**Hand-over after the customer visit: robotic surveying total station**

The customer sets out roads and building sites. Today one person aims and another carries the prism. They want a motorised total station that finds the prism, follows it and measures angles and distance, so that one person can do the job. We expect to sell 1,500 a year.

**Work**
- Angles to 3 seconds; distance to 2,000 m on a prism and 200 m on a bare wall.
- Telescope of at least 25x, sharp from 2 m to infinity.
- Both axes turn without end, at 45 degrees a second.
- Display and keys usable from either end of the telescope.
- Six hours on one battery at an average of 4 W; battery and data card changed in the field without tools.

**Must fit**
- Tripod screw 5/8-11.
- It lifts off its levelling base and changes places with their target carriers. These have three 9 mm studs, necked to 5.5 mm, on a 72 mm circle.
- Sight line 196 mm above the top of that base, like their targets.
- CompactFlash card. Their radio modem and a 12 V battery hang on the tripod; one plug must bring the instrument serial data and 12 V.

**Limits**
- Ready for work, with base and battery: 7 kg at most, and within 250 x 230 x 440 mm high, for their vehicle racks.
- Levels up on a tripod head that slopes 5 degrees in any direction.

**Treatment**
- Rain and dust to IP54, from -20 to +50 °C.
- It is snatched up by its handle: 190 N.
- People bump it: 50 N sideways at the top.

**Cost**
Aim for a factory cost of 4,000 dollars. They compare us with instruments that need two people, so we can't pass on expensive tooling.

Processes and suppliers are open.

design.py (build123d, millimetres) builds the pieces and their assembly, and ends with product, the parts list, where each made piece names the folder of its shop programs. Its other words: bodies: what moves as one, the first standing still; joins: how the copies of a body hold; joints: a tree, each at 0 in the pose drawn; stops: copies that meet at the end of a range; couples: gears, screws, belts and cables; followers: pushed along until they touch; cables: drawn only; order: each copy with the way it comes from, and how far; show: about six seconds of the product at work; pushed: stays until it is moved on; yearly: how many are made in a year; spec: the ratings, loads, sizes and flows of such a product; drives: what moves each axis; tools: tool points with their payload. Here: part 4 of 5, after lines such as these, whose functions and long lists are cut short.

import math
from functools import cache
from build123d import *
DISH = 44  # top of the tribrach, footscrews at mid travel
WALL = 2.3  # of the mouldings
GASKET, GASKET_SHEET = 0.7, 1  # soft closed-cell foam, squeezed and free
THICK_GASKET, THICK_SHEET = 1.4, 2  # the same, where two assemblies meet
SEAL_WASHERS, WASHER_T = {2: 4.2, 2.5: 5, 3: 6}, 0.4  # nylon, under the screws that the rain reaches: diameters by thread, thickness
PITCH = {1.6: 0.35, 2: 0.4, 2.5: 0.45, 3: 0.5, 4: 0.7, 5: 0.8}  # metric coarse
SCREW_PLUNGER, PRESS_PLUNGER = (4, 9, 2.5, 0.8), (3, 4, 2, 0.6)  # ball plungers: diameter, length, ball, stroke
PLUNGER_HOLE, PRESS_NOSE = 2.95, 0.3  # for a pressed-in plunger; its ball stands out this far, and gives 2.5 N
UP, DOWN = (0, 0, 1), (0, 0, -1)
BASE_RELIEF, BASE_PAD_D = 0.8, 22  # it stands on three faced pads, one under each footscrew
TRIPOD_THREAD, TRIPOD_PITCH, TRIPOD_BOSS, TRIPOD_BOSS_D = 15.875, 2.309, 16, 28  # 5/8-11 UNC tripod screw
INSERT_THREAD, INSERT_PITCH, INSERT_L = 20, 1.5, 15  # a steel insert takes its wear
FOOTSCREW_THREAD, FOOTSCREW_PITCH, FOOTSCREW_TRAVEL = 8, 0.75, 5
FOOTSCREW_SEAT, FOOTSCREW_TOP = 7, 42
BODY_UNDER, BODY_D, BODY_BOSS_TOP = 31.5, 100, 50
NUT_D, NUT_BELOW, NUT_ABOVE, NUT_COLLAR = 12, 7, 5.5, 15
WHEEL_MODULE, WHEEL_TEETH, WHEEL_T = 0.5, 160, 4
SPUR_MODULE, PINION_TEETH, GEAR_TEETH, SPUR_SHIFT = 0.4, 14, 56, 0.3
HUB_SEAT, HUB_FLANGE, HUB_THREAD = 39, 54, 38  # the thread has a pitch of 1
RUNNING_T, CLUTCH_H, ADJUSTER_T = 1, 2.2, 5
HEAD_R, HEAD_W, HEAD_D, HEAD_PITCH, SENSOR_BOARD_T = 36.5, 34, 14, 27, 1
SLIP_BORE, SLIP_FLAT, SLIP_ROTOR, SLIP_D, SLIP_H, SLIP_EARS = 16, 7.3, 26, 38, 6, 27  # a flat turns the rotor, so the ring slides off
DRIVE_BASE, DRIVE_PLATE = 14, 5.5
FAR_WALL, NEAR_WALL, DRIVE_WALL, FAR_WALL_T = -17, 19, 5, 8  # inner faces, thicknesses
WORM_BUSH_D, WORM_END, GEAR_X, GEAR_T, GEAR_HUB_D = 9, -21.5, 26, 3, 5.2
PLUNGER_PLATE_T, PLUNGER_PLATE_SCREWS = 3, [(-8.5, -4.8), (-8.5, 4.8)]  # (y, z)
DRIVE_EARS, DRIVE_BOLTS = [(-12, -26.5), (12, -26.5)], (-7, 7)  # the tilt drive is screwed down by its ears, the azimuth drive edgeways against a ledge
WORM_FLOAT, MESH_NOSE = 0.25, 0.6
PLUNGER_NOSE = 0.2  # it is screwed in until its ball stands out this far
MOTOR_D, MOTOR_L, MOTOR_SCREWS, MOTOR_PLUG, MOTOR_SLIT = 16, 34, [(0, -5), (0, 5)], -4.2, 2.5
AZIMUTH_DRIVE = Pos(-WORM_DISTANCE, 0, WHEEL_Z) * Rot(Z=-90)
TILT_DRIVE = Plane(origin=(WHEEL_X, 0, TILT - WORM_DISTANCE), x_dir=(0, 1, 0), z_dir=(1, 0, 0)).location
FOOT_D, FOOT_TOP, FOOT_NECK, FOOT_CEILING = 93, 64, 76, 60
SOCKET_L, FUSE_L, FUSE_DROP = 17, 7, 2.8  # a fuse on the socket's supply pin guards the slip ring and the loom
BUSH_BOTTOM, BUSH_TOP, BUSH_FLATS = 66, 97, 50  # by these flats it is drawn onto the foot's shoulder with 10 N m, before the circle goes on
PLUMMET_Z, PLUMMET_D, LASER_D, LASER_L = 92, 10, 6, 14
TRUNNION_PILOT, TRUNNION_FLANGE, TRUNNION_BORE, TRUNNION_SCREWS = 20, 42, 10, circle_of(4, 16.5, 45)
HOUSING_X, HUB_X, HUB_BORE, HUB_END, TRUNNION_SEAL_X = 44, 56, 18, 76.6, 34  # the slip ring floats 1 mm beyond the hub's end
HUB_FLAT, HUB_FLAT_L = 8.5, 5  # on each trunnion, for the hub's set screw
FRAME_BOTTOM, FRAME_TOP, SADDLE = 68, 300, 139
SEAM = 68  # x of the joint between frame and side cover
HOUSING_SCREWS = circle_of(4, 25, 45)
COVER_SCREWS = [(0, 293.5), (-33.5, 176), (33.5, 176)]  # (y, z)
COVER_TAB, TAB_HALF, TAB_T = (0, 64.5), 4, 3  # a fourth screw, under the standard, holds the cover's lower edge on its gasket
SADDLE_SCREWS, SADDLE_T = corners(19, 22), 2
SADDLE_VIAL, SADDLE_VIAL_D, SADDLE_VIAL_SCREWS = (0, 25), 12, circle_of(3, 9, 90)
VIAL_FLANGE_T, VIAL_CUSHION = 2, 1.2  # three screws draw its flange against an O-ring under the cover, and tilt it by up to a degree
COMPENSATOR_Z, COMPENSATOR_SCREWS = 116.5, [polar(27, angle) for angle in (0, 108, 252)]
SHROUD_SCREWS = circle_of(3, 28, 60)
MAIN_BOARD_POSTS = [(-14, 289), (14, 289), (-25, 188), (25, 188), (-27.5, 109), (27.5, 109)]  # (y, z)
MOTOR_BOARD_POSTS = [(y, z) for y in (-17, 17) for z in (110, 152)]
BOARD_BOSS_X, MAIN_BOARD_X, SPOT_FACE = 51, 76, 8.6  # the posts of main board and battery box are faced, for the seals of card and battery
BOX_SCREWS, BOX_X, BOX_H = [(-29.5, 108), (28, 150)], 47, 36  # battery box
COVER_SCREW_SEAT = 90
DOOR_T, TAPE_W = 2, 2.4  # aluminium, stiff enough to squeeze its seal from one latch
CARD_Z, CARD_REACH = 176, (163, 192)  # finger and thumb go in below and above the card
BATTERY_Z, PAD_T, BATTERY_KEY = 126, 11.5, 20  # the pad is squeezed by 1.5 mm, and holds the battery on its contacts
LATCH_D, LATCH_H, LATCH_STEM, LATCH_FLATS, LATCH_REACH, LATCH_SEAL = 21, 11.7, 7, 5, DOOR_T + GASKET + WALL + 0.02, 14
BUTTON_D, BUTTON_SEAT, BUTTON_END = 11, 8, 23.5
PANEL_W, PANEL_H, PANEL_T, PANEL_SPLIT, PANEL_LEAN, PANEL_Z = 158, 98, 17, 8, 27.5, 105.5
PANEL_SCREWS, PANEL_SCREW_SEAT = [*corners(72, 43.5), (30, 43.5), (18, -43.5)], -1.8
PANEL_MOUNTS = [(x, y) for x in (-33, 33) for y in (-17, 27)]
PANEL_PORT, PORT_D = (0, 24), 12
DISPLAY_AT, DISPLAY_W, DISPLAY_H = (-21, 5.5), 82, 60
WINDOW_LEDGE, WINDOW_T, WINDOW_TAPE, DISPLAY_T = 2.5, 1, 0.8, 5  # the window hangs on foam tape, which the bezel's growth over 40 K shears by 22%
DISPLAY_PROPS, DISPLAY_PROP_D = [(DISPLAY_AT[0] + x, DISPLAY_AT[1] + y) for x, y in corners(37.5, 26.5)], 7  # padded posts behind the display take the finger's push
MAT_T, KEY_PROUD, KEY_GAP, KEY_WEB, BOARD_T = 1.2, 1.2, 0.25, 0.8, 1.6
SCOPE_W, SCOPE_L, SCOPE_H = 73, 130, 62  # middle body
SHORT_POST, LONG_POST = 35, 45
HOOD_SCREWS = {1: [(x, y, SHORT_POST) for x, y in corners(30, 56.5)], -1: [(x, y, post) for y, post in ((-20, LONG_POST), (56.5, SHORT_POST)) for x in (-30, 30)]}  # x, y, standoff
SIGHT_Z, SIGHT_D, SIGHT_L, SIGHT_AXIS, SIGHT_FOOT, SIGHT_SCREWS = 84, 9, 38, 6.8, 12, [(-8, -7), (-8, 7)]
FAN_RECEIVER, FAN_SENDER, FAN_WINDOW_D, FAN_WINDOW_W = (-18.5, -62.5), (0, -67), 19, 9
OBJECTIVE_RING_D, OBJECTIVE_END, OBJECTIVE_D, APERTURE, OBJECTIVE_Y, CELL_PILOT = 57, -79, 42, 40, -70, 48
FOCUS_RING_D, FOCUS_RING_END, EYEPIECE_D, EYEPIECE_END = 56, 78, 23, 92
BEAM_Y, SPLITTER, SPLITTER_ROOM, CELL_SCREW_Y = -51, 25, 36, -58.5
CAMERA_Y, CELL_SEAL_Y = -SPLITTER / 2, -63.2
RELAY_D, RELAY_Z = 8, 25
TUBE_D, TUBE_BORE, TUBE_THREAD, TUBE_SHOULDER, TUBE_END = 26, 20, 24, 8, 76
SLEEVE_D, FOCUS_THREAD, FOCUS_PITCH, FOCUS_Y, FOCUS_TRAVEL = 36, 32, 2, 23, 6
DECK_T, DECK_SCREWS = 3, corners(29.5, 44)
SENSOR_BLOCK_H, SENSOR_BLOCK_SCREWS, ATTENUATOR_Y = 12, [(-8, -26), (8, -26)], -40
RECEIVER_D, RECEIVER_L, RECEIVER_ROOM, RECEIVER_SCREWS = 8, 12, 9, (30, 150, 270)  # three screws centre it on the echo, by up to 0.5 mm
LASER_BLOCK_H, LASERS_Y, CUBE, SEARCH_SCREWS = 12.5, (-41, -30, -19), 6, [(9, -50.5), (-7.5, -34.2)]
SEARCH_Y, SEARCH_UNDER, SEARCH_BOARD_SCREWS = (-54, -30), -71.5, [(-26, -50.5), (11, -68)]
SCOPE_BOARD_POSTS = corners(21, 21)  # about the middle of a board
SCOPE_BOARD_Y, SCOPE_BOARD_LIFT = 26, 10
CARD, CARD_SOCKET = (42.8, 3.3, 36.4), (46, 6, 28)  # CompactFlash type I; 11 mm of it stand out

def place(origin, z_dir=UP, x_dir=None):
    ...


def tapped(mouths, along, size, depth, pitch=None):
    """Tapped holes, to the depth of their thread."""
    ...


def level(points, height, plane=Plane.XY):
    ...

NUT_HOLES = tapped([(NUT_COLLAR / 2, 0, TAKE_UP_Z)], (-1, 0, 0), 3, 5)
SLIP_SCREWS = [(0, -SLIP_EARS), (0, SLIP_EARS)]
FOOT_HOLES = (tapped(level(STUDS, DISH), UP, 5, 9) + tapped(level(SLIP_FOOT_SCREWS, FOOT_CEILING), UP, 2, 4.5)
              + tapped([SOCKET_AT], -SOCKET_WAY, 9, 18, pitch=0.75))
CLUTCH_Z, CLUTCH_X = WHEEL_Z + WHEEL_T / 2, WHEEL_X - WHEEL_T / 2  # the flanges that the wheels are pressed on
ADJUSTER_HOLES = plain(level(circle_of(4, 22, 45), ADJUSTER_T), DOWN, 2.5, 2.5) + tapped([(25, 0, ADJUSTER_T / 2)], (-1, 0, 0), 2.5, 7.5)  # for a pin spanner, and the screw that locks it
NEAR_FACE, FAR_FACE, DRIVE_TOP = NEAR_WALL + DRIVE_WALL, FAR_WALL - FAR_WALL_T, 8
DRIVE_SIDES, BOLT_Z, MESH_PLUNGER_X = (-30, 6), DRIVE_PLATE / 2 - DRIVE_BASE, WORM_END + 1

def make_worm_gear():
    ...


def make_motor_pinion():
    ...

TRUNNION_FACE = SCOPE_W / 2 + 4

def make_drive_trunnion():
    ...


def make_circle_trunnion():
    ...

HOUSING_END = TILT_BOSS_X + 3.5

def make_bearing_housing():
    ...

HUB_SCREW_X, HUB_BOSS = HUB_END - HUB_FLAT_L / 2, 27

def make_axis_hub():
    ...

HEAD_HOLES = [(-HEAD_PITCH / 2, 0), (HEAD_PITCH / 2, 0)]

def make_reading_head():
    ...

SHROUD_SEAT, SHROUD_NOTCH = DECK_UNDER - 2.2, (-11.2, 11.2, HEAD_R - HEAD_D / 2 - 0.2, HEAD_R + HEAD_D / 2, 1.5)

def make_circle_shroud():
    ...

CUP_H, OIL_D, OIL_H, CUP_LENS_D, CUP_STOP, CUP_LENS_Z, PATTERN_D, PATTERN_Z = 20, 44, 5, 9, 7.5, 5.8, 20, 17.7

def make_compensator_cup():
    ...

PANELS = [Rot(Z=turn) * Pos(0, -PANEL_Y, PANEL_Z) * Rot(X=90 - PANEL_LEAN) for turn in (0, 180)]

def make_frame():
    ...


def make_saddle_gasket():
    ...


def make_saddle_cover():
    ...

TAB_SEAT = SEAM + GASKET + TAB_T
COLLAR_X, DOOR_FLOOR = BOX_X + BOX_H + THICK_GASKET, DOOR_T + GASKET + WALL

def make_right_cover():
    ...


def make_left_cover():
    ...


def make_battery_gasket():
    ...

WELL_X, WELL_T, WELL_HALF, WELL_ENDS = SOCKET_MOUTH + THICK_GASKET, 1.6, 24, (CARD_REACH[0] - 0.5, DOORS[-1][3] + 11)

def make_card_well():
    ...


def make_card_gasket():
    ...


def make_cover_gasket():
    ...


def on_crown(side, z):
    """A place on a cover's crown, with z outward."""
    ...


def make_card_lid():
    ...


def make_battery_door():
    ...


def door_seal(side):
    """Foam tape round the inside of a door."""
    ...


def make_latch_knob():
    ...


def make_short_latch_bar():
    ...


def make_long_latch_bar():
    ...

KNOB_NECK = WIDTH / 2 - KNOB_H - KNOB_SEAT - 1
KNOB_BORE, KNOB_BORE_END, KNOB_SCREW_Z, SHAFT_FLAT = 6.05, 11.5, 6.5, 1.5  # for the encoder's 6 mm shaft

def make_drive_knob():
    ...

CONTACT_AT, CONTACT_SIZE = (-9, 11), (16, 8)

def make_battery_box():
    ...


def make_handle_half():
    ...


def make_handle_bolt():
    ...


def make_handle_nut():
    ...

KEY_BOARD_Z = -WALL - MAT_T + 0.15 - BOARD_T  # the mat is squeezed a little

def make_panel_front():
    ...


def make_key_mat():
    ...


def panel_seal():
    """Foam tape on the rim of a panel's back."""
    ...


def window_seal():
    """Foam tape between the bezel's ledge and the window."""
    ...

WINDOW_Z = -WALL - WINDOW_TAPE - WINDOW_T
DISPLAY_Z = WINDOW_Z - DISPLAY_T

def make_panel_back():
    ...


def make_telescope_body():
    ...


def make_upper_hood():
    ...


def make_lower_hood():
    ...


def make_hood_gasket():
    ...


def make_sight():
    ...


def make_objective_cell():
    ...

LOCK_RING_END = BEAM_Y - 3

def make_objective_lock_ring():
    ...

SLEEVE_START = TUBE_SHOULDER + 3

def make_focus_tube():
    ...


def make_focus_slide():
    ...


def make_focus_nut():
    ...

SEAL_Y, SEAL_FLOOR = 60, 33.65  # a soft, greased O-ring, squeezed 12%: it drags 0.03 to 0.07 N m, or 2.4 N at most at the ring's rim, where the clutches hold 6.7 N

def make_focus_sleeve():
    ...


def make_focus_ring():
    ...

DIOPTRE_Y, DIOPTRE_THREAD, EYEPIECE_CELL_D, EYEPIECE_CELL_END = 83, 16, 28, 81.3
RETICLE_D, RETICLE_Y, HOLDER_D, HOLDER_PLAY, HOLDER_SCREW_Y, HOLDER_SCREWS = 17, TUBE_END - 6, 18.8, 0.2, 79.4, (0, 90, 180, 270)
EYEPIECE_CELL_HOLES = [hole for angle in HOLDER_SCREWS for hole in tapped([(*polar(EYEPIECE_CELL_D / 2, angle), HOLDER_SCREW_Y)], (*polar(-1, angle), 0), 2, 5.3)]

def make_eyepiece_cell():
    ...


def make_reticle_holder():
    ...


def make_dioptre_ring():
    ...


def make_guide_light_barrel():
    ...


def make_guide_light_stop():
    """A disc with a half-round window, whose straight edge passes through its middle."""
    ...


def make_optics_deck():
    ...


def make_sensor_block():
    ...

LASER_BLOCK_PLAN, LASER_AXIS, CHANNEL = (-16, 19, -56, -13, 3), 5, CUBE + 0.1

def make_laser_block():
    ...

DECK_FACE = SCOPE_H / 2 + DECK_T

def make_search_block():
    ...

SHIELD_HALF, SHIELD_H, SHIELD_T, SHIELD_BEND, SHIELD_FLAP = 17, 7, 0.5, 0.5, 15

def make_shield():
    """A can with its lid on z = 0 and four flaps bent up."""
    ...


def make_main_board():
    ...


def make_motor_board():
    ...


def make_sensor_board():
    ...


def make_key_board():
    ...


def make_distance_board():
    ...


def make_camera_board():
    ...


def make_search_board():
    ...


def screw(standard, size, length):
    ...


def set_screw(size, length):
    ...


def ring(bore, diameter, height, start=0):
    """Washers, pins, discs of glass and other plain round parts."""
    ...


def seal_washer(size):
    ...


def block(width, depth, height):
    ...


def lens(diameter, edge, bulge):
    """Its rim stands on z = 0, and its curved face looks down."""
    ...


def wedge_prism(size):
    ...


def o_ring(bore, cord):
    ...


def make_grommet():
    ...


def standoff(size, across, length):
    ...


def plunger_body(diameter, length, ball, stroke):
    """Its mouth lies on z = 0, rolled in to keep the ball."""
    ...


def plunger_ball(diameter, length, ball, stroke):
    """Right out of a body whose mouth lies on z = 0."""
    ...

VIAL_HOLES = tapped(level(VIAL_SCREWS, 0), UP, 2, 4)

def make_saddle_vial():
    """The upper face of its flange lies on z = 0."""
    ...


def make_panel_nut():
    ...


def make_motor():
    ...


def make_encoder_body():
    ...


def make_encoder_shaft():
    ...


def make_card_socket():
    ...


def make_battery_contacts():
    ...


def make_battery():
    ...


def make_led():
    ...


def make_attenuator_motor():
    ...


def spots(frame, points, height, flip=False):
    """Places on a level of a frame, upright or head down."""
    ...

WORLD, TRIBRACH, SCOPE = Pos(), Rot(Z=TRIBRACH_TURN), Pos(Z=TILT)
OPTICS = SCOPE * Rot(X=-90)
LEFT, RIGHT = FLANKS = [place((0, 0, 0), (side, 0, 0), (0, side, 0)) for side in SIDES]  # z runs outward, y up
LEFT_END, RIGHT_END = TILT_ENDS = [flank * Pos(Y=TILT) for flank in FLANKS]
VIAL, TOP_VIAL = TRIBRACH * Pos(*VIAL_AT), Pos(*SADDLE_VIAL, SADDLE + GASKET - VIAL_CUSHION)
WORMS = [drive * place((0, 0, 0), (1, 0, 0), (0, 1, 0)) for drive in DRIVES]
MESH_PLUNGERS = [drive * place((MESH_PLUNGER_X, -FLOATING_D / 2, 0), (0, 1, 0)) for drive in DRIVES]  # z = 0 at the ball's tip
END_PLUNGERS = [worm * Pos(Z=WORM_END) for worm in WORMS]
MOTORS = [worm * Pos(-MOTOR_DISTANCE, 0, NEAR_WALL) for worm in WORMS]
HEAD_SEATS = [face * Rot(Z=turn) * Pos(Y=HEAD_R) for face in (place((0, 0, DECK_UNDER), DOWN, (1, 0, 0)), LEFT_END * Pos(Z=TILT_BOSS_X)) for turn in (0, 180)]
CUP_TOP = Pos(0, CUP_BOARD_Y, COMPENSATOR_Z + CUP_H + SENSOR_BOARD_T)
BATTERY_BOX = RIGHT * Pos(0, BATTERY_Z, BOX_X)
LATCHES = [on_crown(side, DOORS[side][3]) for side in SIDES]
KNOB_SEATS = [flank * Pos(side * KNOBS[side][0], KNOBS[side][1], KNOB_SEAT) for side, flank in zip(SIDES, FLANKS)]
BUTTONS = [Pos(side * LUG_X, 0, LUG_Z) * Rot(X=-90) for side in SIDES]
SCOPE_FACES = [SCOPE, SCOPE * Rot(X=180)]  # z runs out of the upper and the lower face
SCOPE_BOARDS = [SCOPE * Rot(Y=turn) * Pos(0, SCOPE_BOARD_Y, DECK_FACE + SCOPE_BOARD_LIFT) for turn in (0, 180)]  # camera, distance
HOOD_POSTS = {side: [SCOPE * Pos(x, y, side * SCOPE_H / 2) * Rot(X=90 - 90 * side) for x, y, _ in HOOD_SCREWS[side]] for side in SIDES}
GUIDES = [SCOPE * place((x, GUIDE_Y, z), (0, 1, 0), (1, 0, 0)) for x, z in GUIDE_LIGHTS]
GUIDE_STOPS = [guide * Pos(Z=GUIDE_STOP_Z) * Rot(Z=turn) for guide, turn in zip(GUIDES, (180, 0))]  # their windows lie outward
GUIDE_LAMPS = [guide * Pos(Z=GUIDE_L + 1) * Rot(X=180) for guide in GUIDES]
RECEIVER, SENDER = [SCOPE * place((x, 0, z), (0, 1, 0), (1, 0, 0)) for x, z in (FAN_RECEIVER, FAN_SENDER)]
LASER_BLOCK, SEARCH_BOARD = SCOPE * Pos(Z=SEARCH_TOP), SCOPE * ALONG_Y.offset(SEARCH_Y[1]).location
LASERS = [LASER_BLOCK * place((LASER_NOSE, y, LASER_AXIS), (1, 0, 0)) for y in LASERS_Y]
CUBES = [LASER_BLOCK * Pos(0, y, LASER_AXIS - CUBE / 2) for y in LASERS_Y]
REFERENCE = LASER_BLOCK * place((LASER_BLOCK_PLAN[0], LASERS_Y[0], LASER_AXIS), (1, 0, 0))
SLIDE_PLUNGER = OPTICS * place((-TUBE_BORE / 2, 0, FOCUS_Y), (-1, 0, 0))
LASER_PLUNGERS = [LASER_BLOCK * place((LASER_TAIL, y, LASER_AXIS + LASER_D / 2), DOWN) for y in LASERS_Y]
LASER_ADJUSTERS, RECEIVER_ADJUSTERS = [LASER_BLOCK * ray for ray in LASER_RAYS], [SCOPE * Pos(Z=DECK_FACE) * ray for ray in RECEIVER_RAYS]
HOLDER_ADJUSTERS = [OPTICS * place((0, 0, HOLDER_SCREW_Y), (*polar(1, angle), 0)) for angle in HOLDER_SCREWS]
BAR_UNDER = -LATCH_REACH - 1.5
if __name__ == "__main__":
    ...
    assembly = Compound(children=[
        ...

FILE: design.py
        *[at * screw("ISO7045", 2.5, 8) for worm in WORMS for at in spots(worm, PLUNGER_PLATE_SCREWS, FAR_FACE - PLUNGER_PLATE_T, flip=True)],  # Plunger plate screw
        *[at * Pos(Z=-PLUNGER_NOSE) * plunger_body(*SCREW_PLUNGER) for at in END_PLUNGERS],  # Worm plunger
        *[at * Pos(Z=-SCREW_PLUNGER[3]) * plunger_ball(*SCREW_PLUNGER) for at in END_PLUNGERS],  # Worm plunger ball
        *[at * Pos(Z=-MESH_NOSE) * plunger_body(*SCREW_PLUNGER) for at in MESH_PLUNGERS],  # Mesh plunger
        *[at * Pos(Z=-SCREW_PLUNGER[3]) * plunger_ball(*SCREW_PLUNGER) for at in MESH_PLUNGERS],  # Mesh plunger ball
        *[at * Pos(Z=GEAR_X) * make_worm_gear() for at in WORMS],  # Worm gear
        *[at * make_motor() for at in MOTORS],  # Motor
        *[at * ring(0, 1.98, 30.5, -19.9) for at in MOTORS],  # Motor shaft
        *[at * Pos(Z=GEAR_X - 0.4 - NEAR_WALL) * Rot(Z=180 / PINION_TEETH) * make_motor_pinion() for at in MOTORS],  # Motor pinion
        *[at * screw("ISO7045", 1.6, 8) for motor in MOTORS for at in spots(motor, MOTOR_SCREWS, DRIVE_WALL)],  # Motor screw
        *[AZIMUTH_DRIVE * place((u, DRIVE_SIDES[0], BOLT_Z), (0, -1, 0)) * screw("ISO4762", 3, 25) for u in DRIVE_BOLTS],  # Ledge screw
        *[at * screw("ISO7380", 3, 10) for at in spots(TILT_DRIVE, DRIVE_EARS, DRIVE_PLATE - DRIVE_BASE)],  # Drive screw

        WORLD * make_frame(),  # Frame-1
        *[at * make_sensor_board() for at in [*HEAD_SEATS, CUP_TOP * Rot(X=180)]],  # Sensor board
        *[at * Pos(Z=SENSOR_BOARD_T) * make_reading_head() for at in HEAD_SEATS],  # Reading head
        *[at * screw("ISO7045", 2, 6) for seat in HEAD_SEATS for at in spots(seat, HEAD_HOLES, SENSOR_BOARD_T + 1.5)],  # Reading head screw
        WORLD * make_circle_shroud(),  # Circle shroud-1
        *[at * screw("ISO7045", 2, 6) for at in spots(WORLD, SHROUD_SCREWS, SHROUD_SEAT, flip=True)],  # Shroud screw
        Pos(Z=COMPENSATOR_Z) * make_compensator_cup(),  # Compensator cup-1
        Pos(Z=COMPENSATOR_Z) * ring(0, OIL_D, OIL_H),  # Oil cell-1
        Pos(Z=COMPENSATOR_Z + CUP_LENS_Z) * lens(CUP_LENS_D, 4, 0.4),  # Compensator lens-1
        Pos(Z=COMPENSATOR_Z + PATTERN_Z) * ring(0, PATTERN_D, 0.5),  # Compensator pattern-1
        *[at * screw("ISO7045", 2, 6) for at in spots(CUP_TOP, HEAD_HOLES, 0)],  # Compensator board screw
        *[at * screw("ISO7380", 3, 8) for at in spots(WORLD, COMPENSATOR_SCREWS, COMPENSATOR_Z + 3)],  # Compensator screw
        Pos(Z=SADDLE) * make_saddle_gasket(),  # Saddle gasket-1
        Pos(Z=SADDLE + GASKET) * make_saddle_cover(),  # Saddle cover-1
        TOP_VIAL * make_saddle_vial(),  # Saddle vial-1
        TOP_VIAL * Pos(Z=VIAL_CUSHION / 2) * o_ring(SADDLE_VIAL_D, 1.5),  # Vial cushion-1
        *[at * seal_washer(2) for at in spots(TOP_VIAL, SADDLE_VIAL_SCREWS, VIAL_CUSHION + SADDLE_T)],  # Saddle vial washer
        *[at * screw("ISO7045", 2, 6) for at in spots(TOP_VIAL, SADDLE_VIAL_SCREWS, VIAL_CUSHION + SADDLE_T + WASHER_T)],  # Saddle vial screw
        *[at * seal_washer(3) for at in spots(WORLD, SADDLE_SCREWS, SADDLE + GASKET + SADDLE_T)],  # Saddle washer
        *[at * screw("ISO7380", 3, 8) for at in spots(WORLD, SADDLE_SCREWS, SADDLE + GASKET + SADDLE_T + WASHER_T)],  # Saddle screw
        *[at * make_bearing_housing() for at in TILT_ENDS],  # Bearing housing
        *[at * screw("ISO10642", 3, 10) for end in TILT_ENDS for at in spots(end, HOUSING_SCREWS, HOUSING_END)],  # Housing screw
        LEFT * Pos(Z=BOARD_BOSS_X) * make_motor_board(),  # Motor board-1
        *[at * screw("ISO7380", 3, 6) for at in spots(LEFT, MOTOR_BOARD_POSTS, BOARD_BOSS_X + BOARD_T)],  # Motor board screw
        *[at * standoff(3, 5.5, MAIN_BOARD_X - BOARD_BOSS_X) for at in spots(LEFT, MAIN_BOARD_POSTS, BOARD_BOSS_X)],  # Main board standoff
        LEFT * Pos(Z=MAIN_BOARD_X + BOARD_T) * Rot(Y=180) * make_main_board(),  # Main board-1
        *[at * screw("ISO7380", 3, 6) for at in spots(LEFT, MAIN_BOARD_POSTS, MAIN_BOARD_X + BOARD_T)],  # Main board screw
        *[at * screw("ISO7045", 2, 6) for at in spots(LEFT_END, SLIP_SCREWS, MAIN_BOARD_X, flip=True)],  # Tilt slip ring screw
        LEFT * Pos(0, CARD_Z, MAIN_BOARD_X + BOARD_T) * make_card_socket(),  # Card socket-1
        LEFT * Pos(0, CARD_Z, MAIN_BOARD_X + BOARD_T - 17) * block(*CARD),  # Memory card-1
        BATTERY_BOX * make_battery_box(),  # Battery box-1
        BATTERY_BOX * Pos(*CONTACT_AT) * make_battery_contacts(),  # Battery contacts-1
        *[at * screw("ISO7380", 3, 6) for at in spots(RIGHT, BOX_SCREWS, BOX_X + 2)],  # Battery box screw
        BATTERY_BOX * Pos(Z=2) * make_battery(),  # Battery-1

        *[at * Pos(Z=SEAM) * make_cover_gasket() for at in FLANKS],  # Cover gasket
        WORLD * make_left_cover(),  # Left cover-1
        WORLD * make_right_cover(),  # Right cover-1
        Rot(Z=180) * make_card_well(),  # Card well-1
        LEFT * Pos(Z=WELL_X - THICK_SHEET) * make_card_gasket(),  # Card gasket-1
        RIGHT * Pos(Z=COLLAR_X - THICK_SHEET) * make_battery_gasket(),  # Battery gasket-1
        *[at * seal_washer(2.5) for flank in FLANKS for at in spots(flank, COVER_SCREWS, COVER_SCREW_SEAT)],  # Cover washer
        *[at * screw("ISO4762", 2.5, 30) for flank in FLANKS for at in spots(flank, COVER_SCREWS, COVER_SCREW_SEAT + WASHER_T)],  # Cover screw
        *[flank * Pos(*COVER_TAB, TAB_SEAT) * screw("ISO4762", 2.5, 12) for flank in FLANKS],  # Cover tab screw
        *[at * Pos(Z=-WALL) * make_encoder_body() for at in KNOB_SEATS],  # Knob encoder
        *[at * Pos(Z=-WALL) * make_encoder_shaft() for at in KNOB_SEATS],  # Knob encoder shaft
        *[at * make_panel_nut() for at in KNOB_SEATS],  # Knob encoder nut
        *[at * Pos(Z=KNOB_NECK + 1) * make_drive_knob() for at in KNOB_SEATS],  # Drive knob
        *[at * place((0, SHAFT_FLAT + 8, KNOB_NECK + 1 + KNOB_SCREW_Z), (0, 1, 0)) * set_screw(3, 8) for at in KNOB_SEATS],  # Knob set screw
        LATCHES[0] * make_card_lid(),  # Card lid-1
        LATCHES[1] * make_battery_door(),  # Battery door-1
        LATCHES[0] * door_seal(-1),  # Card lid seal-1
        LATCHES[1] * door_seal(1),  # Battery door seal-1
        on_crown(1, BATTERY_Z + 28) * Pos(Z=-DOOR_T - PAD_T) * block(30, 12, PAD_T),  # Battery pad-1
        *[at * make_latch_knob() for at in LATCHES],  # Latch knob
        *[at * Pos(Z=0.55) * o_ring(LATCH_SEAL, 1.5) for at in LATCHES],  # Latch seal
        LATCHES[0] * Pos(Z=BAR_UNDER) * make_short_latch_bar(),  # Short latch bar-1
        LATCHES[1] * Pos(Z=BAR_UNDER) * make_long_latch_bar(),  # Long latch bar-1
        *[at * Pos(Z=BAR_UNDER - 0.3) * ring(2.4, 6.5, 0.3) for at in LATCHES],  # Latch washer
        *[at * Pos(Z=BAR_UNDER - 0.3) * Rot(X=180) * screw("TAPPING", 2.2, 6.5) for at in LATCHES],  # Latch screw
        *[Rot(Z=turn) * make_handle_half() for turn in (0, 180)],  # Handle half
        *[at * make_handle_bolt() for at in BUTTONS],  # Handle bolt
        *[at * make_handle_nut() for at in BUTTONS],  # Handle nut

        *[at * make_panel_back() for at in PANELS],  # Panel back
        *[at * screw("ISO7380", 3, 8) for panel in PANELS for at in spots(panel, PANEL_MOUNTS, 2.5 - PANEL_T)],  # Panel mounting screw
        *[at * Pos(*PANEL_PORT, -PANEL_T) * make_grommet() for at in PANELS],  # Panel grommet
        *[at * Pos(Z=-PANEL_SPLIT) * panel_seal() for at in PANELS],  # Panel seal
        *[at * Pos(Z=KEY_BOARD_Z) * make_key_board() for at in PANELS],  # Key board
        *[at * Pos(Z=-WALL) * make_key_mat() for at in PANELS],  # Key mat
        *[at * make_panel_front() for at in PANELS],  # Panel front
        *[at * Pos(Z=WINDOW_Z + WINDOW_T) * window_seal() for at in PANELS],  # Window seal
        *[at * Pos(*DISPLAY_AT, WINDOW_Z) * block(DISPLAY_W + 2 * WINDOW_LEDGE, DISPLAY_H + 2 * WINDOW_LEDGE, WINDOW_T) for at in PANELS],  # Display window
        *[at * Pos(*DISPLAY_AT, DISPLAY_Z) * block(DISPLAY_W + 2 * WINDOW_LEDGE, DISPLAY_H + 2 * WINDOW_LEDGE, DISPLAY_T) for at in PANELS],  # Display
        *[at * ring(0, DISPLAY_PROP_D, THICK_SHEET) for panel in PANELS for at in spots(panel, DISPLAY_PROPS, DISPLAY_Z - THICK_GASKET)],  # Display pad
        *[at * seal_washer(2) for panel in PANELS for at in spots(panel, PANEL_SCREWS, PANEL_SCREW_SEAT)],  # Panel washer
        *[at * screw("ISO7045", 2, 8) for panel in PANELS for at in spots(panel, PANEL_SCREWS, PANEL_SCREW_SEAT + WASHER_T)],  # Panel screw

        SCOPE * make_telescope_body(),  # Telescope body-1
        LEFT_END * make_circle_trunnion(),  # Circle trunnion-1
        RIGHT_END * make_drive_trunnion(),  # Drive trunnion-1
        *[at * Pos(Z=TRUNNION_SEAL_X) * o_ring(17.5, 1.5) for at in TILT_ENDS],  # Trunnion seal
        *[at * screw("ISO7380", 3, 10) for end in TILT_ENDS for at in spots(end, TRUNNION_SCREWS, TRUNNION_FACE)],  # Trunnion screw
        *[at * make_axis_hub() for at in TILT_ENDS],  # Axis hub
        *[at * place((HUB_FLAT + 5, 0, HUB_SCREW_X), (1, 0, 0)) * set_screw(3, 5) for at in TILT_ENDS],  # Hub set screw
        OPTICS * make_objective_cell(),  # Objective cell-1
        OPTICS * Pos(Z=CELL_SEAL_Y) * o_ring(45.5, 1.5),  # Objective seal-1
        OPTICS * Pos(Z=OBJECTIVE_Y) * lens(OBJECTIVE_D, 10, 3),  # Objective-1
        OPTICS * make_objective_lock_ring(),  # Objective lock ring-1
        OPTICS * Pos(Z=BEAM_Y - 5) * ring(0, APERTURE + 0.5, 2),  # Carrier glass-1
        *[SCOPE * Rot(Y=turn) * Pos(0, CELL_SCREW_Y, CELL_PILOT / 2 - 0.02 + 4) * set_screw(3, 4) for turn in (0, 180)],  # Cell set screw
        *[at * wedge_prism(CUBE) for at in (OPTICS * Pos(Z=BEAM_Y - 3) * Rot(Z=-90), LASER_BLOCK * Pos(0, BEAM_Y, LASER_AXIS - CUBE / 2) * Rot(Z=90))],  # Fold mirror
        OPTICS * Pos(Z=-SPLITTER) * block(SPLITTER, SPLITTER, SPLITTER),  # Beam splitter-1
        SCOPE * Pos(0, BEAM_Y, RELAY_Z + 1.5) * Rot(X=180) * lens(RELAY_D, 1.5, 1.3),  # Relay lens-1
        OPTICS * make_focus_tube(),  # Focus tube-1
        OPTICS * Pos(Z=FOCUS_Y) * make_focus_slide(),  # Focus slide-1
        OPTICS * Pos(Z=FOCUS_Y + 5) * lens(15, 4.6, -0.9),  # Focus lens-1
        *[at * Pos(Z=-PRESS_NOSE) * plunger_body(*PRESS_PLUNGER) for at in (SLIDE_PLUNGER, *LASER_PLUNGERS)],  # Small plunger
        *[at * Pos(Z=-PRESS_PLUNGER[3]) * plunger_ball(*PRESS_PLUNGER) for at in (SLIDE_PLUNGER, *LASER_PLUNGERS)],  # Small plunger ball
        OPTICS * Pos(Z=FOCUS_Y) * make_focus_nut(),  # Focus nut-1
        OPTICS * place((6.7, 0, FOCUS_Y), (1, 0, 0)) * ring(0, 2, 8),  # Focus pin-1
        OPTICS * make_focus_sleeve(),  # Focus sleeve-1
        OPTICS * Pos(Z=SEAL_Y) * o_ring(33.5, 1.5),  # Focus seal-1
        OPTICS * make_focus_ring(),  # Focus ring-1
        OPTICS * Pos(Z=44) * ring(0, TUBE_BORE - 0.05, 22),  # Erecting prism-1

        OPTICS * make_eyepiece_cell(),  # Eyepiece cell-1
        OPTICS * make_reticle_holder(),  # Reticle holder-1
        OPTICS * Pos(Z=RETICLE_Y) * ring(0, RETICLE_D, 2),  # Reticle-1
        *[at * Pos(Z=HOLDER_D / 2 + 4) * set_screw(2, 4) for at in HOLDER_ADJUSTERS],  # Reticle screw
        OPTICS * make_dioptre_ring(),  # Dioptre ring-1
        OPTICS * Pos(Z=EYEPIECE_END - 14) * ring(0, 12, 12),  # Eyepiece-1

        *[SCOPE * Pos(Z=z) * make_optics_deck() for z in (SCOPE_H / 2, -DECK_FACE)],  # Optics deck
        *[at * screw("ISO7380", 3, 8) for face in SCOPE_FACES for at in spots(face, DECK_SCREWS, DECK_FACE)],  # Deck screw
        SCOPE * Pos(Z=DECK_FACE) * make_sensor_block(),  # Sensor block-1
        *[at * screw("ISO7380", 3, 16) for at in spots(SCOPE, SENSOR_BLOCK_SCREWS, DECK_FACE + SENSOR_BLOCK_H)],  # Sensor block screw
        SCOPE * Pos(0, BEAM_Y, DECK_FACE) * ring(0, RECEIVER_D, RECEIVER_L),  # Distance receiver-1
        *[at * Pos(Z=RECEIVER_D / 2 + 4) * set_screw(2, 4) for at in RECEIVER_ADJUSTERS],  # Receiver screw
        SCOPE * Pos(0, CAMERA_Y, DECK_FACE) * ring(0, 16, SENSOR_BLOCK_H),  # Aiming camera-1
        SCOPE * Pos(0, ATTENUATOR_Y, DECK_FACE - 2) * make_attenuator_motor(),  # Attenuator motor-1
        SCOPE * Pos(0, ATTENUATOR_Y, DECK_FACE - 2) * ring(0, 1.5, 11.2, -3.3),  # Attenuator shaft-1
        SCOPE * Pos(0, ATTENUATOR_Y, DECK_FACE - 5) * ring(1.55, 26, 0.6),  # Attenuator wheel-1
        LASER_BLOCK * make_laser_block(),  # Laser block-1
        LASERS[0] * ring(0, LASER_D, LASER_L),  # Surface laser-1
        LASERS[1] * ring(0, LASER_D, LASER_L),  # Prism laser-1
        LASERS[2] * ring(0, LASER_D, LASER_L),  # Aiming laser-1
        *[at * Pos(Z=LASER_D / 2 + 3) * set_screw(2, 3) for at in LASER_ADJUSTERS],  # Laser screw
        CUBES[0] * block(CUBE, CUBE, CUBE),  # Front cube-1
        CUBES[1] * block(CUBE, CUBE, CUBE),  # Middle cube-1
        CUBES[2] * block(CUBE, CUBE, CUBE),  # Rear cube-1
        REFERENCE * ring(0, RECEIVER_D, RECEIVER_L),  # Reference receiver-1
        SCOPE * make_search_block(),  # Search block-1
        *[at * screw("ISO4762", 3, 40) for at in spots(SCOPE, SEARCH_SCREWS, SEARCH_UNDER + 1, flip=True)],  # Search block screw
        RECEIVER * Pos(Z=SEARCH_Y[0] + 1) * lens(15, 3, 0.6),  # Search lens-1
        RECEIVER * Pos(Z=SEARCH_Y[1] - 8) * ring(0, 8, 8),  # Search receiver-1
        SENDER * Pos(Z=SEARCH_Y[0]) * ring(0, LASER_D, LASER_L),  # Fan laser-1
        SEARCH_BOARD * make_search_board(),  # Search board-1
        *[at * screw("ISO7045", 2, 6) for at in spots(SEARCH_BOARD, [(-x, z) for x, z in SEARCH_BOARD_SCREWS], BOARD_T)],  # Search board screw
        *[at * standoff(2.5, 5, SCOPE_BOARD_LIFT) for seat in SCOPE_BOARDS for at in spots(seat, SCOPE_BOARD_POSTS, -SCOPE_BOARD_LIFT)],  # Telescope board standoff
        SCOPE_BOARDS[0] * make_camera_board(),  # Camera board-1
        SCOPE_BOARDS[1] * make_distance_board(),  # Distance board-1
        SCOPE_BOARDS[1] * Pos(Z=BOARD_T + SHIELD_H) * Rot(X=180) * make_shield(),  # Shield-1
        *[at * screw("ISO7045", 2.5, 6) for seat in SCOPE_BOARDS for at in spots(seat, SCOPE_BOARD_POSTS, BOARD_T)],  # Telescope board screw
        *[at * standoff(2.5, 4, SHORT_POST) for at in HOOD_POSTS[1] + HOOD_POSTS[-1][2:]],  # Short hood standoff
        *[at * standoff(2.5, 4, LONG_POST) for at in HOOD_POSTS[-1][:2]],  # Long hood standoff
        *[at * Pos(Z=SCOPE_H / 2) * make_hood_gasket() for at in SCOPE_FACES],  # Hood gasket
        SCOPE * make_upper_hood(),  # Upper hood-1
        SCOPE * make_lower_hood(),  # Lower hood-1
        *[at * Pos(Z=post[2] + WALL) * seal_washer(2.5) for side in (1, -1) for at, post in zip(HOOD_POSTS[side], HOOD_SCREWS[side])],  # Hood washer
        *[at * Pos(Z=post[2] + WALL + WASHER_T) * screw("ISO7045", 2.5, 6) for side in (1, -1) for at, post in zip(HOOD_POSTS[side], HOOD_SCREWS[side])],  # Hood screw
        *[at * make_guide_light_barrel() for at in GUIDES],  # Guide light barrel
        *[at * Pos(Z=2.5) * lens(12, 2, 1.7) for at in GUIDES],  # Guide light lens
        *[at * make_guide_light_stop() for at in GUIDE_STOPS],  # Guide light stop
        GUIDE_LAMPS[0] * make_led(),  # Red guide light-1
        GUIDE_LAMPS[1] * make_led(),  # Yellow guide light-1
        RECEIVER * Pos(Z=-62.8) * ring(0, FAN_WINDOW_D, 2.5),  # Search window-1
        SENDER * Pos(Z=-62.3) * block(FAN_WINDOW_W, FAN_WINDOW_W, 2),  # Fan window-1
        *[at * Pos(Z=SIGHT_Z) * make_sight() for at in SCOPE_FACES],  # Sight
        *[at * place((0, -15, SIGHT_Z + SIGHT_AXIS), (0, 1, 0)) * ring(0, 5.55, 30) for at in SCOPE_FACES],  # Sight lens
        *[at * screw("TAPPING", 2.2, 6.5) for face in SCOPE_FACES for at in spots(face, SIGHT_SCREWS, SIGHT_Z + 1.8)],  # Sight screw
    ])


# ---------------------------------------------------------------- product
def thread(male, diameter, pitch, start, end):
    """A thread about z."""
    return {"male": male, "d": diameter, "pitch": pitch, "from": [0, 0, start], "to": [0, 0, end]}


def tapped_threads(holes):
    return [{"male": False, "d": h["d"], "pitch": h["pitch"], "from": list(h["at"]), "to": list(h["at"] + h["along"] * h["depth"])} for h in holes if "pitch" in h]


THREADS = {
    "Base plate": [thread(False, INSERT_THREAD, INSERT_PITCH, BASE_RELIEF, TRIPOD_BOSS)],
    "Footscrew": [thread(True, FOOTSCREW_THREAD, FOOTSCREW_PITCH, BODY_UNDER - NUT_BELOW - FOOTSCREW_TRAVEL + 1.5, FOOTSCREW_TOP)],
    "Footscrew nut": [thread(False, FOOTSCREW_THREAD, FOOTSCREW_PITCH, -NUT_BELOW, NUT_ABOVE), *tapped_threads(NUT_HOLES)],
    "Foot": [thread(False, HUB_THREAD, 1, BUSH_BOTTOM + 2, FOOT_NECK), *tapped_threads(FOOT_HOLES)],
    "Foot stud": [thread(True, 5, PITCH[5], DISH + 1.5, DISH + 7.5)],
    "Azimuth bush": [thread(True, HUB_THREAD, 1, BUSH_BOTTOM, CLUTCH_Z - WHEEL_T - RUNNING_T - 2.5)],
    "Axis hub": [thread(True, HUB_THREAD, 1, CLUTCH_X + WHEEL_T + RUNNING_T + 2.5, CLUTCH_X + WHEEL_T + RUNNING_T + 7.5)],
    "Adjusting ring": [thread(False, HUB_THREAD, 1, 0, ADJUSTER_T), *tapped_threads(ADJUSTER_HOLES)],
    "Spindle": [thread(True, 18, 1, FOOT_CEILING + 0.5, BUSH_BOTTOM - 1.6)],
    "Spindle nut": [thread(False, 18, 1, 0, 5)],
    "Handle bolt": [thread(True, 5, PITCH[5], BUTTON_SEAT - 2, BUTTON_SEAT + 7)],
    "Handle nut": [thread(False, 5, PITCH[5], BUTTON_SEAT, BUTTON_SEAT + 9)],
    "Telescope body": tapped_threads(tapped([(0, TUBE_SHOULDER, 0)], (0, -1, 0), TUBE_THREAD, TUBE_SHOULDER, pitch=1)),
    "Objective cell": [thread(False, OBJECTIVE_D + 2, 0.75, OBJECTIVE_Y + 9.5, BEAM_Y - 4)],
    "Objective lock ring": [thread(True, OBJECTIVE_D + 2, 0.75, OBJECTIVE_Y + 10, LOCK_RING_END)],
    "Focus tube": [thread(True, TUBE_THREAD, 1, 0.3, TUBE_SHOULDER - 2), thread(False, TUBE_BORE + 2, 0.75, TUBE_END - 7.5, TUBE_END)],
    "Focus nut": [thread(True, FOCUS_THREAD, FOCUS_PITCH, -4, 4)],
    "Focus sleeve": [thread(False, FOCUS_THREAD, FOCUS_PITCH, SLEEVE_START + 0.05, FOCUS_Y + FOCUS_TRAVEL + 5)],
    "Eyepiece cell": [thread(True, TUBE_BORE + 2, 0.75, RETICLE_Y, TUBE_END - 1.5), *tapped_threads(EYEPIECE_CELL_HOLES)],
    "Reticle holder": [thread(False, DIOPTRE_THREAD, 0.75, RETICLE_Y + 2, DIOPTRE_Y)],
    "Dioptre ring": [thread(True, DIOPTRE_THREAD, 0.75, DIOPTRE_Y - 7, DIOPTRE_Y - 1.5)],
}

GREEN, WHITE, BLACK, ANODISED = "#8fb887 paint", "#eeeeea plastic", "black plastic", "#1c1c1e anodised"
MADE = [  # material, finish, pieces
    ("aluminium A356", GREEN, ["Base plate", "Tribrach body", "Frame", "Telescope body", "Panel back"]),
    ("aluminium 6061-T6", ANODISED, ["Foot", "Objective cell", "Objective lock ring", "Eyepiece cell", "Reticle holder", "Guide light barrel", "Handle nut", "Handle bolt", "Sensor block", "Laser block", "Search block"]),
    ("aluminium 6061-T6", "aluminium", ["Drive block", "Bearing housing", "Axis hub", "Compensator cup", "Adjusting ring", "Focus tube"]),
    ("aluminium 5052-H32", GREEN, ["Saddle cover"]),
    ("aluminium 5052-H32", "#eeeeea paint", ["Card lid", "Battery door"]),
    ("aluminium 5052-H32", "aluminium", ["Foot cover", "Optics deck"]),
    ("stainless steel 303", "stainless steel", ["Footscrew", "Lock shaft", "Foot stud", "Azimuth bush", "Spindle", "Bearing spacer", "Spindle nut", "Circle trunnion", "Drive trunnion", "Motor pinion"]),
    ("stainless steel 304", "stainless steel", ["Lock plate", "Lock cover", "Running ring", "Short latch bar", "Long latch bar", "Plunger plate"]),
    ("stainless steel 304", "blackened steel", ["Guide light stop"]),
    ("stainless spring steel 301", "stainless steel", ["Spring plate"]),
    ("alloy steel 42CrMo4", "bright steel", ["Worm"]),
    ("phosphor bronze", "bronze", ["Worm wheel", "Worm bush", "Footscrew seat"]),
    ("brass C360", "brass", ["Footscrew nut", "Plummet tube", "Worm gear", "Focus slide", "Focus nut"]),
    ("brass C360", "blackened steel", ["Dioptre ring"]),
    ("aluminium 6061-T6", ANODISED, ["Focus sleeve"]),
    ("nickel silver", "nickel", ["Shield"]),
    ("ASA", WHITE, ["Left cover", "Right cover", "Card well", "Handle half"]),
    ("ASA", "#8fb887 plastic", ["Panel front", "Upper hood", "Lower hood", "Sight"]),
    ("ASA", BLACK, ["Footscrew knob", "Lock knob", "Drive knob", "Latch knob", "Focus ring"]),
    ("PC-ABS V0", BLACK, ["Battery box", "Reading head", "Circle shroud"]),
    ("silicone", "#4a5560 plastic", ["Key mat"]),
    ("foam", "black rubber", ["Cover gasket", "Hood gasket", "Saddle gasket", "Battery gasket", "Card gasket"]),
    ("FR4", "green plastic", ["Main board", "Motor board", "Sensor board", "Key board", "Distance board", "Camera board", "Search board"]),
]
STANDARD = {
    "ISO7380 M3x6": ["Spring plate screw", "Lock cover screw", "Motor board screw", "Main board screw", "Battery box screw"],
    "ISO7380 M3x8": ["Compensator screw", "Saddle screw", "Panel mounting screw", "Deck screw"],
    "ISO7380 M3x10": ["Drive screw", "Trunnion screw"], "ISO7380 M3x16": ["Sensor block screw"], "ISO4762 M3x40": ["Search block screw"], "ISO7380 M4x8": ["Stop screw"],
    "ISO7045 M1.6x8": ["Motor screw"], "ISO7045 M2x6": ["Reading head screw", "Compensator board screw", "Tilt slip ring screw", "Search board screw", "Shroud screw", "Saddle vial screw"],
    "ISO7045 M2x8": ["Panel screw"], "ISO7045 M2x10": ["Foot slip ring screw"], "ISO4762 M2x8": ["Vial screw"], "ISO7045 M2.5x8": ["Plunger plate screw"], "ISO7045 M2.5x6": ["Telescope board screw", "Hood screw"],
    "ISO10642 M3x10": ["Housing screw"], "ISO10642 M4x10": ["Spindle screw"], "ISO4762 M2.5x30": ["Cover screw"], "ISO4026 M3x4": ["Cell set screw"], "ISO4026 M3x5": ["Hub set screw"],
    "ISO4762 M2x6": ["Plummet screw"], "ISO4762 M2.5x12": ["Cover tab screw"], "ISO4762 M3x25": ["Ledge screw"], "ISO4026 M2x3": ["Laser screw"], "ISO4026 M2x4": ["Reticle screw", "Receiver screw"],
    "TAPPING 2.2x6.5": ["Latch screw", "Sight screw"], "ISO7089 M4": ["Stop washer"], "ISO2338 2x8": ["Crank pin", "Focus pin"], "ISO2338 3x8": ["Lock stop pin"],
    "ISO4026 M3x6": ["Lock keeper screw"], "ISO4026 M3x8": ["Knob set screw"],
    "ORING 12x1.5": ["Vial cushion"], "ORING 14x1.5": ["Latch seal"],
    "ORING 17.5x1.5": ["Trunnion seal"], "ORING 45.5x1.5": ["Objective seal"],
}


def unit(name, material, finish, grams, **more):
    return {"bought": name, "material": material, "finish": finish, "grams": grams, **more}


def optic(name, grams, finish="clear"):
    return unit(name, "glass", finish, grams)


def spacer(size, across, length, grams):
    return unit(f"male-female hexagon standoff M{size} x {length} + 6, {across} across flats, brass", "brass", "brass", grams,
                threads=[thread(True, size, PITCH[size], -0.75, -6), thread(False, size, PITCH[size], length, length - 6)])


MOTOR = "coreless DC servomotor 16 mm with encoder, 6 V 3 W, 5.4 mN m, 0.65 A"
BEARING = "precision ball bearing 6804 2RS, class P2, 20 x 32 x 7"
WORM_BEARING = "flanged ball bearing F684 ZZ, 4 x 9 x 4"
SLIP_RING = "through-bore slip ring, 6 ways, 16 x 38 x 6, bore with a flat, 2 A"
KNOB_ENCODER = "panel encoder 12 mm, 24 pulses, smooth running, sealed to the panel, flatted shaft 6 x 20, 3.3 V"
END_PLUNGER, MESH_PLUNGER = [f"ball plunger M4 x 9, slot, steel, {force} N" for force in ("heavy, 12 to 18", "light, 2.5 to 4.5")]
SMALL_PLUNGER = "ball plunger 3 x 4, press fit, stainless with an acetal ball, 1.7 to 3.5 N"
RECEIVER_UNIT = "avalanche photodiode module 8 x 12 with bias supply and mixer, 5 V 20 mA"
ATTENUATOR = "stepper motor 8 mm, 5 V 0.2 W"
TAPE = "self-adhesive closed-cell EPDM foam tape 2.4 x 1"
UNITS = {
    "Circular vial": unit("circular level 14 x 11 in a brass mount with a domed base and three M2, 6 minutes in 2 mm", "brass", "#d8e890 plastic", 8, threads=tapped_threads(VIAL_HOLES)),
    "Saddle vial": unit("circular level 12 x 7 in a brass mount with a flange and three M2, 6 minutes in 2 mm", "brass", "#d8e890 plastic", 5,
                        threads=tapped_threads(tapped(level(SADDLE_VIAL_SCREWS, 0), DOWN, 2, VIAL_FLANGE_T))),
    "Tripod insert": unit("threaded insert 5/8-11 UNC x 15, outside M20 x 1.5, self-locking, stainless", "stainless steel", "stainless steel", 14,
                          threads=[thread(True, INSERT_THREAD, INSERT_PITCH, 0, INSERT_L), thread(False, TRIPOD_THREAD, TRIPOD_PITCH, 0, INSERT_L)]),
    "Worm bearing inner ring": unit(WORM_BEARING, "bearing steel", "bright steel", 0.4), "Worm bearing outer ring": unit(WORM_BEARING, "bearing steel", "bright steel", 0.7),
    "Ring set screw": unit("set screw M2.5 x 5 with nylon tip, stainless", "stainless steel", "stainless steel", 0.13, threads=[thread(True, 2.5, PITCH[2.5], 0, -5)]),
    "Focus seal": unit("O-ring 33.5 x 1.5, EPDM of 50 Shore A", "rubber EPDM", "black rubber", 0.22),
    **{f"{colour} guide light": unit(f"LED 5 mm, {colour.lower()}, 2 V 30 mA", "PC", finish, 0.3) for colour, finish in (("Red", "red plastic"), ("Yellow", "yellow plastic"))},
    "Bearing inner ring": unit(BEARING, "bearing steel", "bright steel", 6), "Bearing outer ring": unit(BEARING, "bearing steel", "bright steel", 12),
    **{piece: unit(name, "mild steel", "blackened steel", 0.67, threads=[thread(True, 4, PITCH[4], -SCREW_PLUNGER[1], 0)]) for piece, name in (("Worm plunger", END_PLUNGER), ("Mesh plunger", MESH_PLUNGER))},
    **{f"{piece} ball": unit(name, "hardened steel", "hardened steel", 0.064) for piece, name in (("Worm plunger", END_PLUNGER), ("Mesh plunger", MESH_PLUNGER))},
    "Small plunger": unit(SMALL_PLUNGER, "stainless steel", "stainless steel", 0.14), "Small plunger ball": unit(SMALL_PLUNGER, "acetal (POM)", WHITE, 0.006),
    "Take-up screw": unit("set screw M3 x 4 with nylon tip, stainless", "stainless steel", "stainless steel", 0.15, threads=[thread(True, 3, PITCH[3], 0, -4)]),
    "Socket fuse": unit("wire-ended fuse 2.8 x 7, 1.5 A, in its sleeve", "ceramic", "#b8a030 plastic", 0.2),
    "Lock spring": unit("wave spring washer for bearing 6006, 54.5 x 47 x 0.6, 130 N", "spring steel", "bright steel", 2.8, flexible=True),
    "Socket": unit("push-pull socket, 5 pins, M9 x 0.75, IP68, 12 V 3 A", "brass", "chrome", 7, threads=[thread(True, 9, 0.75, 0, -SOCKET_L)]),
    "Slip ring stator": unit(SLIP_RING, "PBT-GF30", BLACK, 9, threads=tapped_threads(tapped(level(SLIP_SCREWS, 0), UP, 2, SLIP_H))),
    "Slip ring rotor": unit(SLIP_RING, "brass", "brass", 7),
    "Preload spring": unit("wave spring washer for bearing 6201, 31.6 x 26.4 x 0.4, 50 N", "spring steel", "bright steel", 0.74, flexible=True),
    "Clutch spring": unit("wave spring washer for bearing 6204, 46.6 x 39.2 x 0.6, 90 N", "spring steel", "bright steel", 2.35, flexible=True),
    "Motor": unit(MOTOR, "steel", "nickel", 28, threads=tapped_threads(tapped(level(MOTOR_SCREWS, 0), DOWN, 1.6, 4))),
    "Motor shaft": unit(MOTOR, "stainless steel", "stainless steel", 0.8),
    "Glass circle": optic("absolute coded glass circle 78 x 39.2 x 3", 27),
    "Plummet laser": unit("laser module 6 x 14, 635 nm 1 mW, 3 V 30 mA", "brass", "brass", 2),
    **{f"{use} laser": unit(f"laser module 6 x 14 with focusing lens and monitor diode, {light}, 3.3 V 50 mA{more}", "brass", "brass", 2) for use, light, more in (
        ("Surface", "670 nm 1 mW at most", ", 100 MHz input"), ("Prism", "780 nm 0.3 mW", ", 100 MHz input"), ("Aiming", "850 nm 0.3 mW", ""))},
    **{f"{where} cube": optic(f"dichroic beam splitter cube 6, a mirror below {edge} nm", 0.5) for where, edge in (("Front", 725), ("Middle", 815), ("Rear", 900))},
    "Fan laser": unit("pulsed line laser module 6 x 14, 850 nm, 5 V 50 mA", "brass", "brass", 2),
    "Oil cell": optic("sealed silicone oil cell 44 x 5, pool 42", 12), "Compensator lens": optic("achromat 9 mm, 12 mm focal length", 0.8),
    "Compensator pattern": optic("chrome-on-glass reticle 20 x 0.5, upright and slanted lines beside a clear field", 0.4),
    "Main board standoff": spacer(3, 5.5, 25, 5.6), "Telescope board standoff": spacer(2.5, 5, SCOPE_BOARD_LIFT, 1.8),
    "Short hood standoff": spacer(2.5, 4, SHORT_POST, 4.1), "Long hood standoff": spacer(2.5, 4, LONG_POST, 5.3),
    "Card socket": unit("CompactFlash socket, upright, 50 pins", "PBT-GF30", BLACK, 7), "Memory card": unit("CompactFlash card type I, 256 MB, 3.3 V", "PC", "grey plastic", 10),
    "Battery": unit("lithium-ion battery pack 7.4 V 3.8 Ah with protection, thermistor, key groove and pull tab", "ABS", "dark grey plastic", 200),
    "Battery contacts": unit("battery connector, 4 sprung pins, 3 A", "PBT-GF30", BLACK, 1),
    "Knob encoder": unit(KNOB_ENCODER, "zinc", "zinc steel", 4.5, threads=[thread(True, 7, 0.75, 0, 7)]), "Knob encoder shaft": unit(KNOB_ENCODER, "aluminium", "aluminium", 1.4),
    "Knob encoder nut": unit("thin panel nut M7x0.75, hexagon 10, 2 thick, brass", "brass", "nickel", 0.8, threads=[thread(False, 7, 0.75, 0, 2)]),
    "Panel grommet": unit("open grommet for a 12 mm hole in 2.5 mm, bore 4, EPDM", "rubber EPDM", "black rubber", 0.8),
    **{f"{name} washer": unit(f"sealing washer {size} x {SEAL_WASHERS[size]} x {WASHER_T}, nylon", "PA6", BLACK, 0.007) for name, size in (("Panel", 2), ("Saddle vial", 2), ("Cover", 2.5), ("Hood", 2.5), ("Saddle", 3))},
    "Latch washer": unit("washer 2.4 x 6.5 x 0.3, stainless", "stainless steel", "stainless steel", 0.07),
    "Plummet window": optic("window glass 10 x 1", 0.2), "Attenuator wheel": optic("circular grey wedge 26 x 1.55 x 0.6", 0.8, "grey plastic"),
    "Display window": optic("toughened window glass 87 x 65 x 1", 14),
    "Window seal": unit("double-sided closed-cell acrylic foam tape 2.4 x 0.8, frame 87 x 65", "foam", "black rubber", 0.4),
    "Display pad": unit("self-adhesive foam pad 7 x 2", "foam", "black rubber", 0.02),
    "Display": unit("graphic LCD 320 x 240 with touch screen and backlight, 3.3 V 0.3 W", "glass", "#6b5238 plastic", 45),
    "Objective": optic("cemented ED triplet 42 mm, 110 mm focal length, computed with splitter, focus doublet and prism", 42, "#14141c plastic"), "Carrier glass": optic("plane parallel plate 40.5 x 2", 6), "Fold mirror": optic("right-angle prism 6, its long face a mirror from both sides", 0.3),
    "Beam splitter": optic("dichroic beam splitter cube 25, its rear face a mirror for 670 and 780 nm, its diagonal for 850 nm", 39), "Focus lens": optic("cemented achromatic doublet 15 mm, -45 mm focal length", 2.6),
    "Relay lens": optic("aspheric lens 8 mm, 8 mm focal length", 0.3),
    "Erecting prism": optic("Schmidt-Pechan prism in its 20 mm cell", 16), "Reticle": optic("reticle 17 x 2", 1.1), "Eyepiece": optic("eyepiece lens group 12 x 12, 9 mm focal length", 3),
    "Search lens": optic("lens 15 mm", 1.5), "Guide light lens": optic("lens 12 mm, 15 mm focal length", 0.7, "#202028 plastic"), "Sight lens": optic("collimator rod lens 5.55 x 30", 1.8),
    "Search window": optic("infrared filter glass 19 x 2.5", 1.8, "#a01c1c plastic"), "Fan window": optic("infrared filter glass 9 x 9 x 2", 0.4, "#14141c plastic"),
    **dict.fromkeys(("Distance receiver", "Reference receiver"), unit(RECEIVER_UNIT, "brass", "nickel", 3)), "Search receiver": unit("photodiode 8 x 8 with preamplifier, 5 V 10 mA", "brass", "nickel", 2),
    "Aiming camera": unit("CCD camera module 16 x 12 with lens, 3.3 V 100 mA", "aluminium", ANODISED, 6),
    "Attenuator motor": unit(ATTENUATOR, "steel", "nickel", 3.5), "Attenuator shaft": unit(ATTENUATOR, "stainless steel", "stainless steel", 0.15),
    **{name: unit(f"{TAPE}, {length} long", "foam", "black rubber", length / 2500) for name, length in (("Card lid seal", 240), ("Battery door seal", 245), ("Panel seal", 495))},
    "Battery pad": unit(f"self-adhesive foam pad 30 x 12 x {PAD_T}", "foam", "black rubber", 0.3),
}
PIECES = {name: {"folder": name.lower().replace(" ", "_"), "material": material, "finish": finish, **({"threads": THREADS[name]} if name in THREADS else {})}
          for material, finish, names in MADE for name in names}
PIECES |= {name: {"bought": size, "finish": "stainless steel"} if size[0] in "IT" else {"bought": size} for size, names in STANDARD.items() for name in names} | UNITS


def one(number, *pieces):
    """That copy of each of the pieces."""
    return [f"{piece}-{number}" for piece in pieces]


def some(piece, first, last):
    return [f"{piece}-{number}" for number in range(first, last + 1)]


def point(frame, *local):
    return [round(c, 3) for c in (frame * Pos(*local)).position]


def way(frame, *local):
    """A direction of a frame; its z, if none is given."""
    return [round(c, 5) for c in (frame * Pos(*local or UP)).position - frame.position]


def joint(name, kind, on, frame, **more):
    return {"name": name, "type": kind, "on": on, "moves": name, "at": point(frame), "axis": way(frame), **more}


def put(copies, origin=None, travel=30, **more):
    return {"put": [copies] if isinstance(copies, str) else copies, **({"from": list(origin), "travel": travel} if origin else {}), **more}


def group(name, *steps):
    return {"group": name, "steps": list(steps)}


AXES = {1: "azimuth", 2: "tilt"}
LASER_COPIES, CUBE_COPIES = one(1, "Surface laser", "Prism laser", "Aiming laser"), one(1, "Front cube", "Middle cube", "Rear cube")
GUIDE_COPIES = one(1, "Red guide light", "Yellow guide light")
BODIES = {
    "base": ["Base plate-1", "Tripod insert-1", *some("Footscrew seat", 1, 3)],
    **{f"footscrew {k}": one(k, "Footscrew", "Footscrew knob", "Stop washer", "Stop screw") for k in (1, 2, 3)},
    "level": [*one(1, "Tribrach body", "Circular vial", "Lock cover", "Lock spring", "Lock keeper screw", "Lock stop pin", "Foot", "Foot cover", "Plummet window", "Socket", "Socket fuse", "Slip ring stator", "Azimuth bush", "Preload spring", "Worm wheel", "Running ring",
                   "Clutch spring", "Adjusting ring", "Ring set screw", "Glass circle"), *some("Vial screw", 1, 3), *some("Footscrew nut", 1, 3), *some("Lock cover screw", 1, 3), *some("Foot stud", 1, 3), *some("Foot slip ring screw", 1, 2),
              *some("Bearing outer ring", 1, 2), *some("Take-up screw", 1, 3)],
    "lock plate": one(1, "Lock plate"), "lock": one(1, "Lock shaft", "Crank pin", "Lock knob"),
    "azimuth": [*one(1, "Frame", "Spindle", "Spindle nut", "Slip ring rotor", "Plummet tube", "Plummet laser", "Compensator cup", "Oil cell", "Compensator lens", "Compensator pattern", "Saddle gasket", "Saddle cover", "Motor board", "Main board",
                     "Card socket", "Battery box", "Battery contacts", "Left cover", "Right cover", "Bearing spacer", "Circle shroud", "Saddle vial", "Vial cushion", "Card well", "Card gasket", "Battery gasket"),
                *one(2, "Slip ring stator", "Preload spring"),
                *[copy for k in (1, 2) for copy in one(k, "Bearing inner ring", "Drive block", "Worm bush", "Worm bearing outer ring", "Plunger plate", "Worm plunger", "Worm plunger ball", "Mesh plunger", "Mesh plunger ball", "Motor",
                                                       "Ledge screw", "Drive screw", "Compensator board screw", "Bearing housing", "Cover tab screw",
                                                       "Tilt slip ring screw", "Battery box screw", "Cover gasket", "Knob encoder", "Knob encoder nut", "Handle half", "Handle bolt", "Handle nut", "Panel back",
                                                       "Panel grommet", "Panel seal", "Key board", "Key mat", "Panel front", "Window seal", "Display window", "Display")],
                *some("Bearing outer ring", 3, 4), *[copy for piece, count in [("Spindle screw", 4), ("Motor screw", 4), ("Sensor board", 5), ("Reading head", 4), ("Reading head screw", 8),
                ("Saddle screw", 4), ("Housing screw", 8), ("Motor board screw", 4), ("Main board standoff", 6), ("Main board screw", 6), ("Cover screw", 6), ("Panel mounting screw", 8), ("Panel screw", 12),
                ("Saddle washer", 4), ("Cover washer", 6), ("Panel washer", 12), ("Plummet screw", 3), ("Compensator screw", 3),
                ("Plunger plate screw", 4), ("Shroud screw", 3), ("Saddle vial washer", 3), ("Saddle vial screw", 3), ("Display pad", 8)]
                                                     for copy in some(piece, 1, count)]],
    "tilt": [*one(1, "Telescope body", "Circle trunnion", "Drive trunnion", "Objective cell", "Objective seal", "Objective", "Objective lock ring", "Carrier glass", "Beam splitter", "Focus tube", "Erecting prism", "Eyepiece cell",
                  "Reticle", "Sensor block", "Distance receiver", "Aiming camera", "Attenuator motor", "Laser block", "Search block", "Search lens", "Search receiver", "Fan laser", "Search board", "Camera board",
                  "Distance board", "Shield", "Upper hood", "Lower hood", "Search window", "Fan window", "Reticle holder", "Reference receiver", "Relay lens"), *LASER_COPIES, *CUBE_COPIES,
             *GUIDE_COPIES, *some("Small plunger", 2, 4), *some("Small plunger ball", 2, 4),
             *one(2, "Worm wheel", "Running ring", "Clutch spring", "Adjusting ring", "Ring set screw", "Glass circle", "Slip ring rotor"), *some("Bearing inner ring", 3, 4),
             *[copy for k in (1, 2) for copy in one(k, "Trunnion seal", "Axis hub", "Hub set screw", "Cell set screw", "Fold mirror", "Optics deck", "Sensor block screw", "Search block screw", "Search board screw",
                                                    "Long hood standoff", "Hood gasket", "Guide light barrel", "Guide light lens", "Guide light stop", "Sight", "Sight lens")],
             *[copy for piece, count in [("Trunnion screw", 8), ("Deck screw", 8), ("Laser screw", 6), ("Receiver screw", 3), ("Reticle screw", 4), ("Telescope board standoff", 8), ("Telescope board screw", 8),
                                         ("Short hood standoff", 6), ("Hood washer", 8), ("Hood screw", 8), ("Sight screw", 4)] for copy in some(piece, 1, count)]],
    **{f"{axis} worm": one(k, "Worm", "Worm gear", "Worm bearing inner ring") for k, axis in AXES.items()}, **{f"{axis} rotor": one(k, "Motor shaft", "Motor pinion") for k, axis in AXES.items()},
    **{f"{axis} knob": one(k, "Knob encoder shaft", "Drive knob", "Knob set screw") for k, axis in AXES.items()},
    "focus": one(1, "Focus sleeve", "Focus seal", "Focus ring"), "focus lens": one(1, "Focus slide", "Focus lens", "Focus nut", "Focus pin", "Small plunger", "Small plunger ball"), "dioptre": one(1, "Dioptre ring", "Eyepiece"),
    "attenuator": one(1, "Attenuator shaft", "Attenuator wheel"), "battery": one(1, "Battery"), "card": one(1, "Memory card"),
    "card lid": one(1, "Card lid", "Card lid seal"), "card latch": one(1, "Latch knob", "Latch seal", "Short latch bar", "Latch washer", "Latch screw"),
    "battery door": one(1, "Battery door", "Battery door seal", "Battery pad"), "battery latch": ["Long latch bar-1", *one(2, "Latch knob", "Latch seal", "Latch washer", "Latch screw")],
}
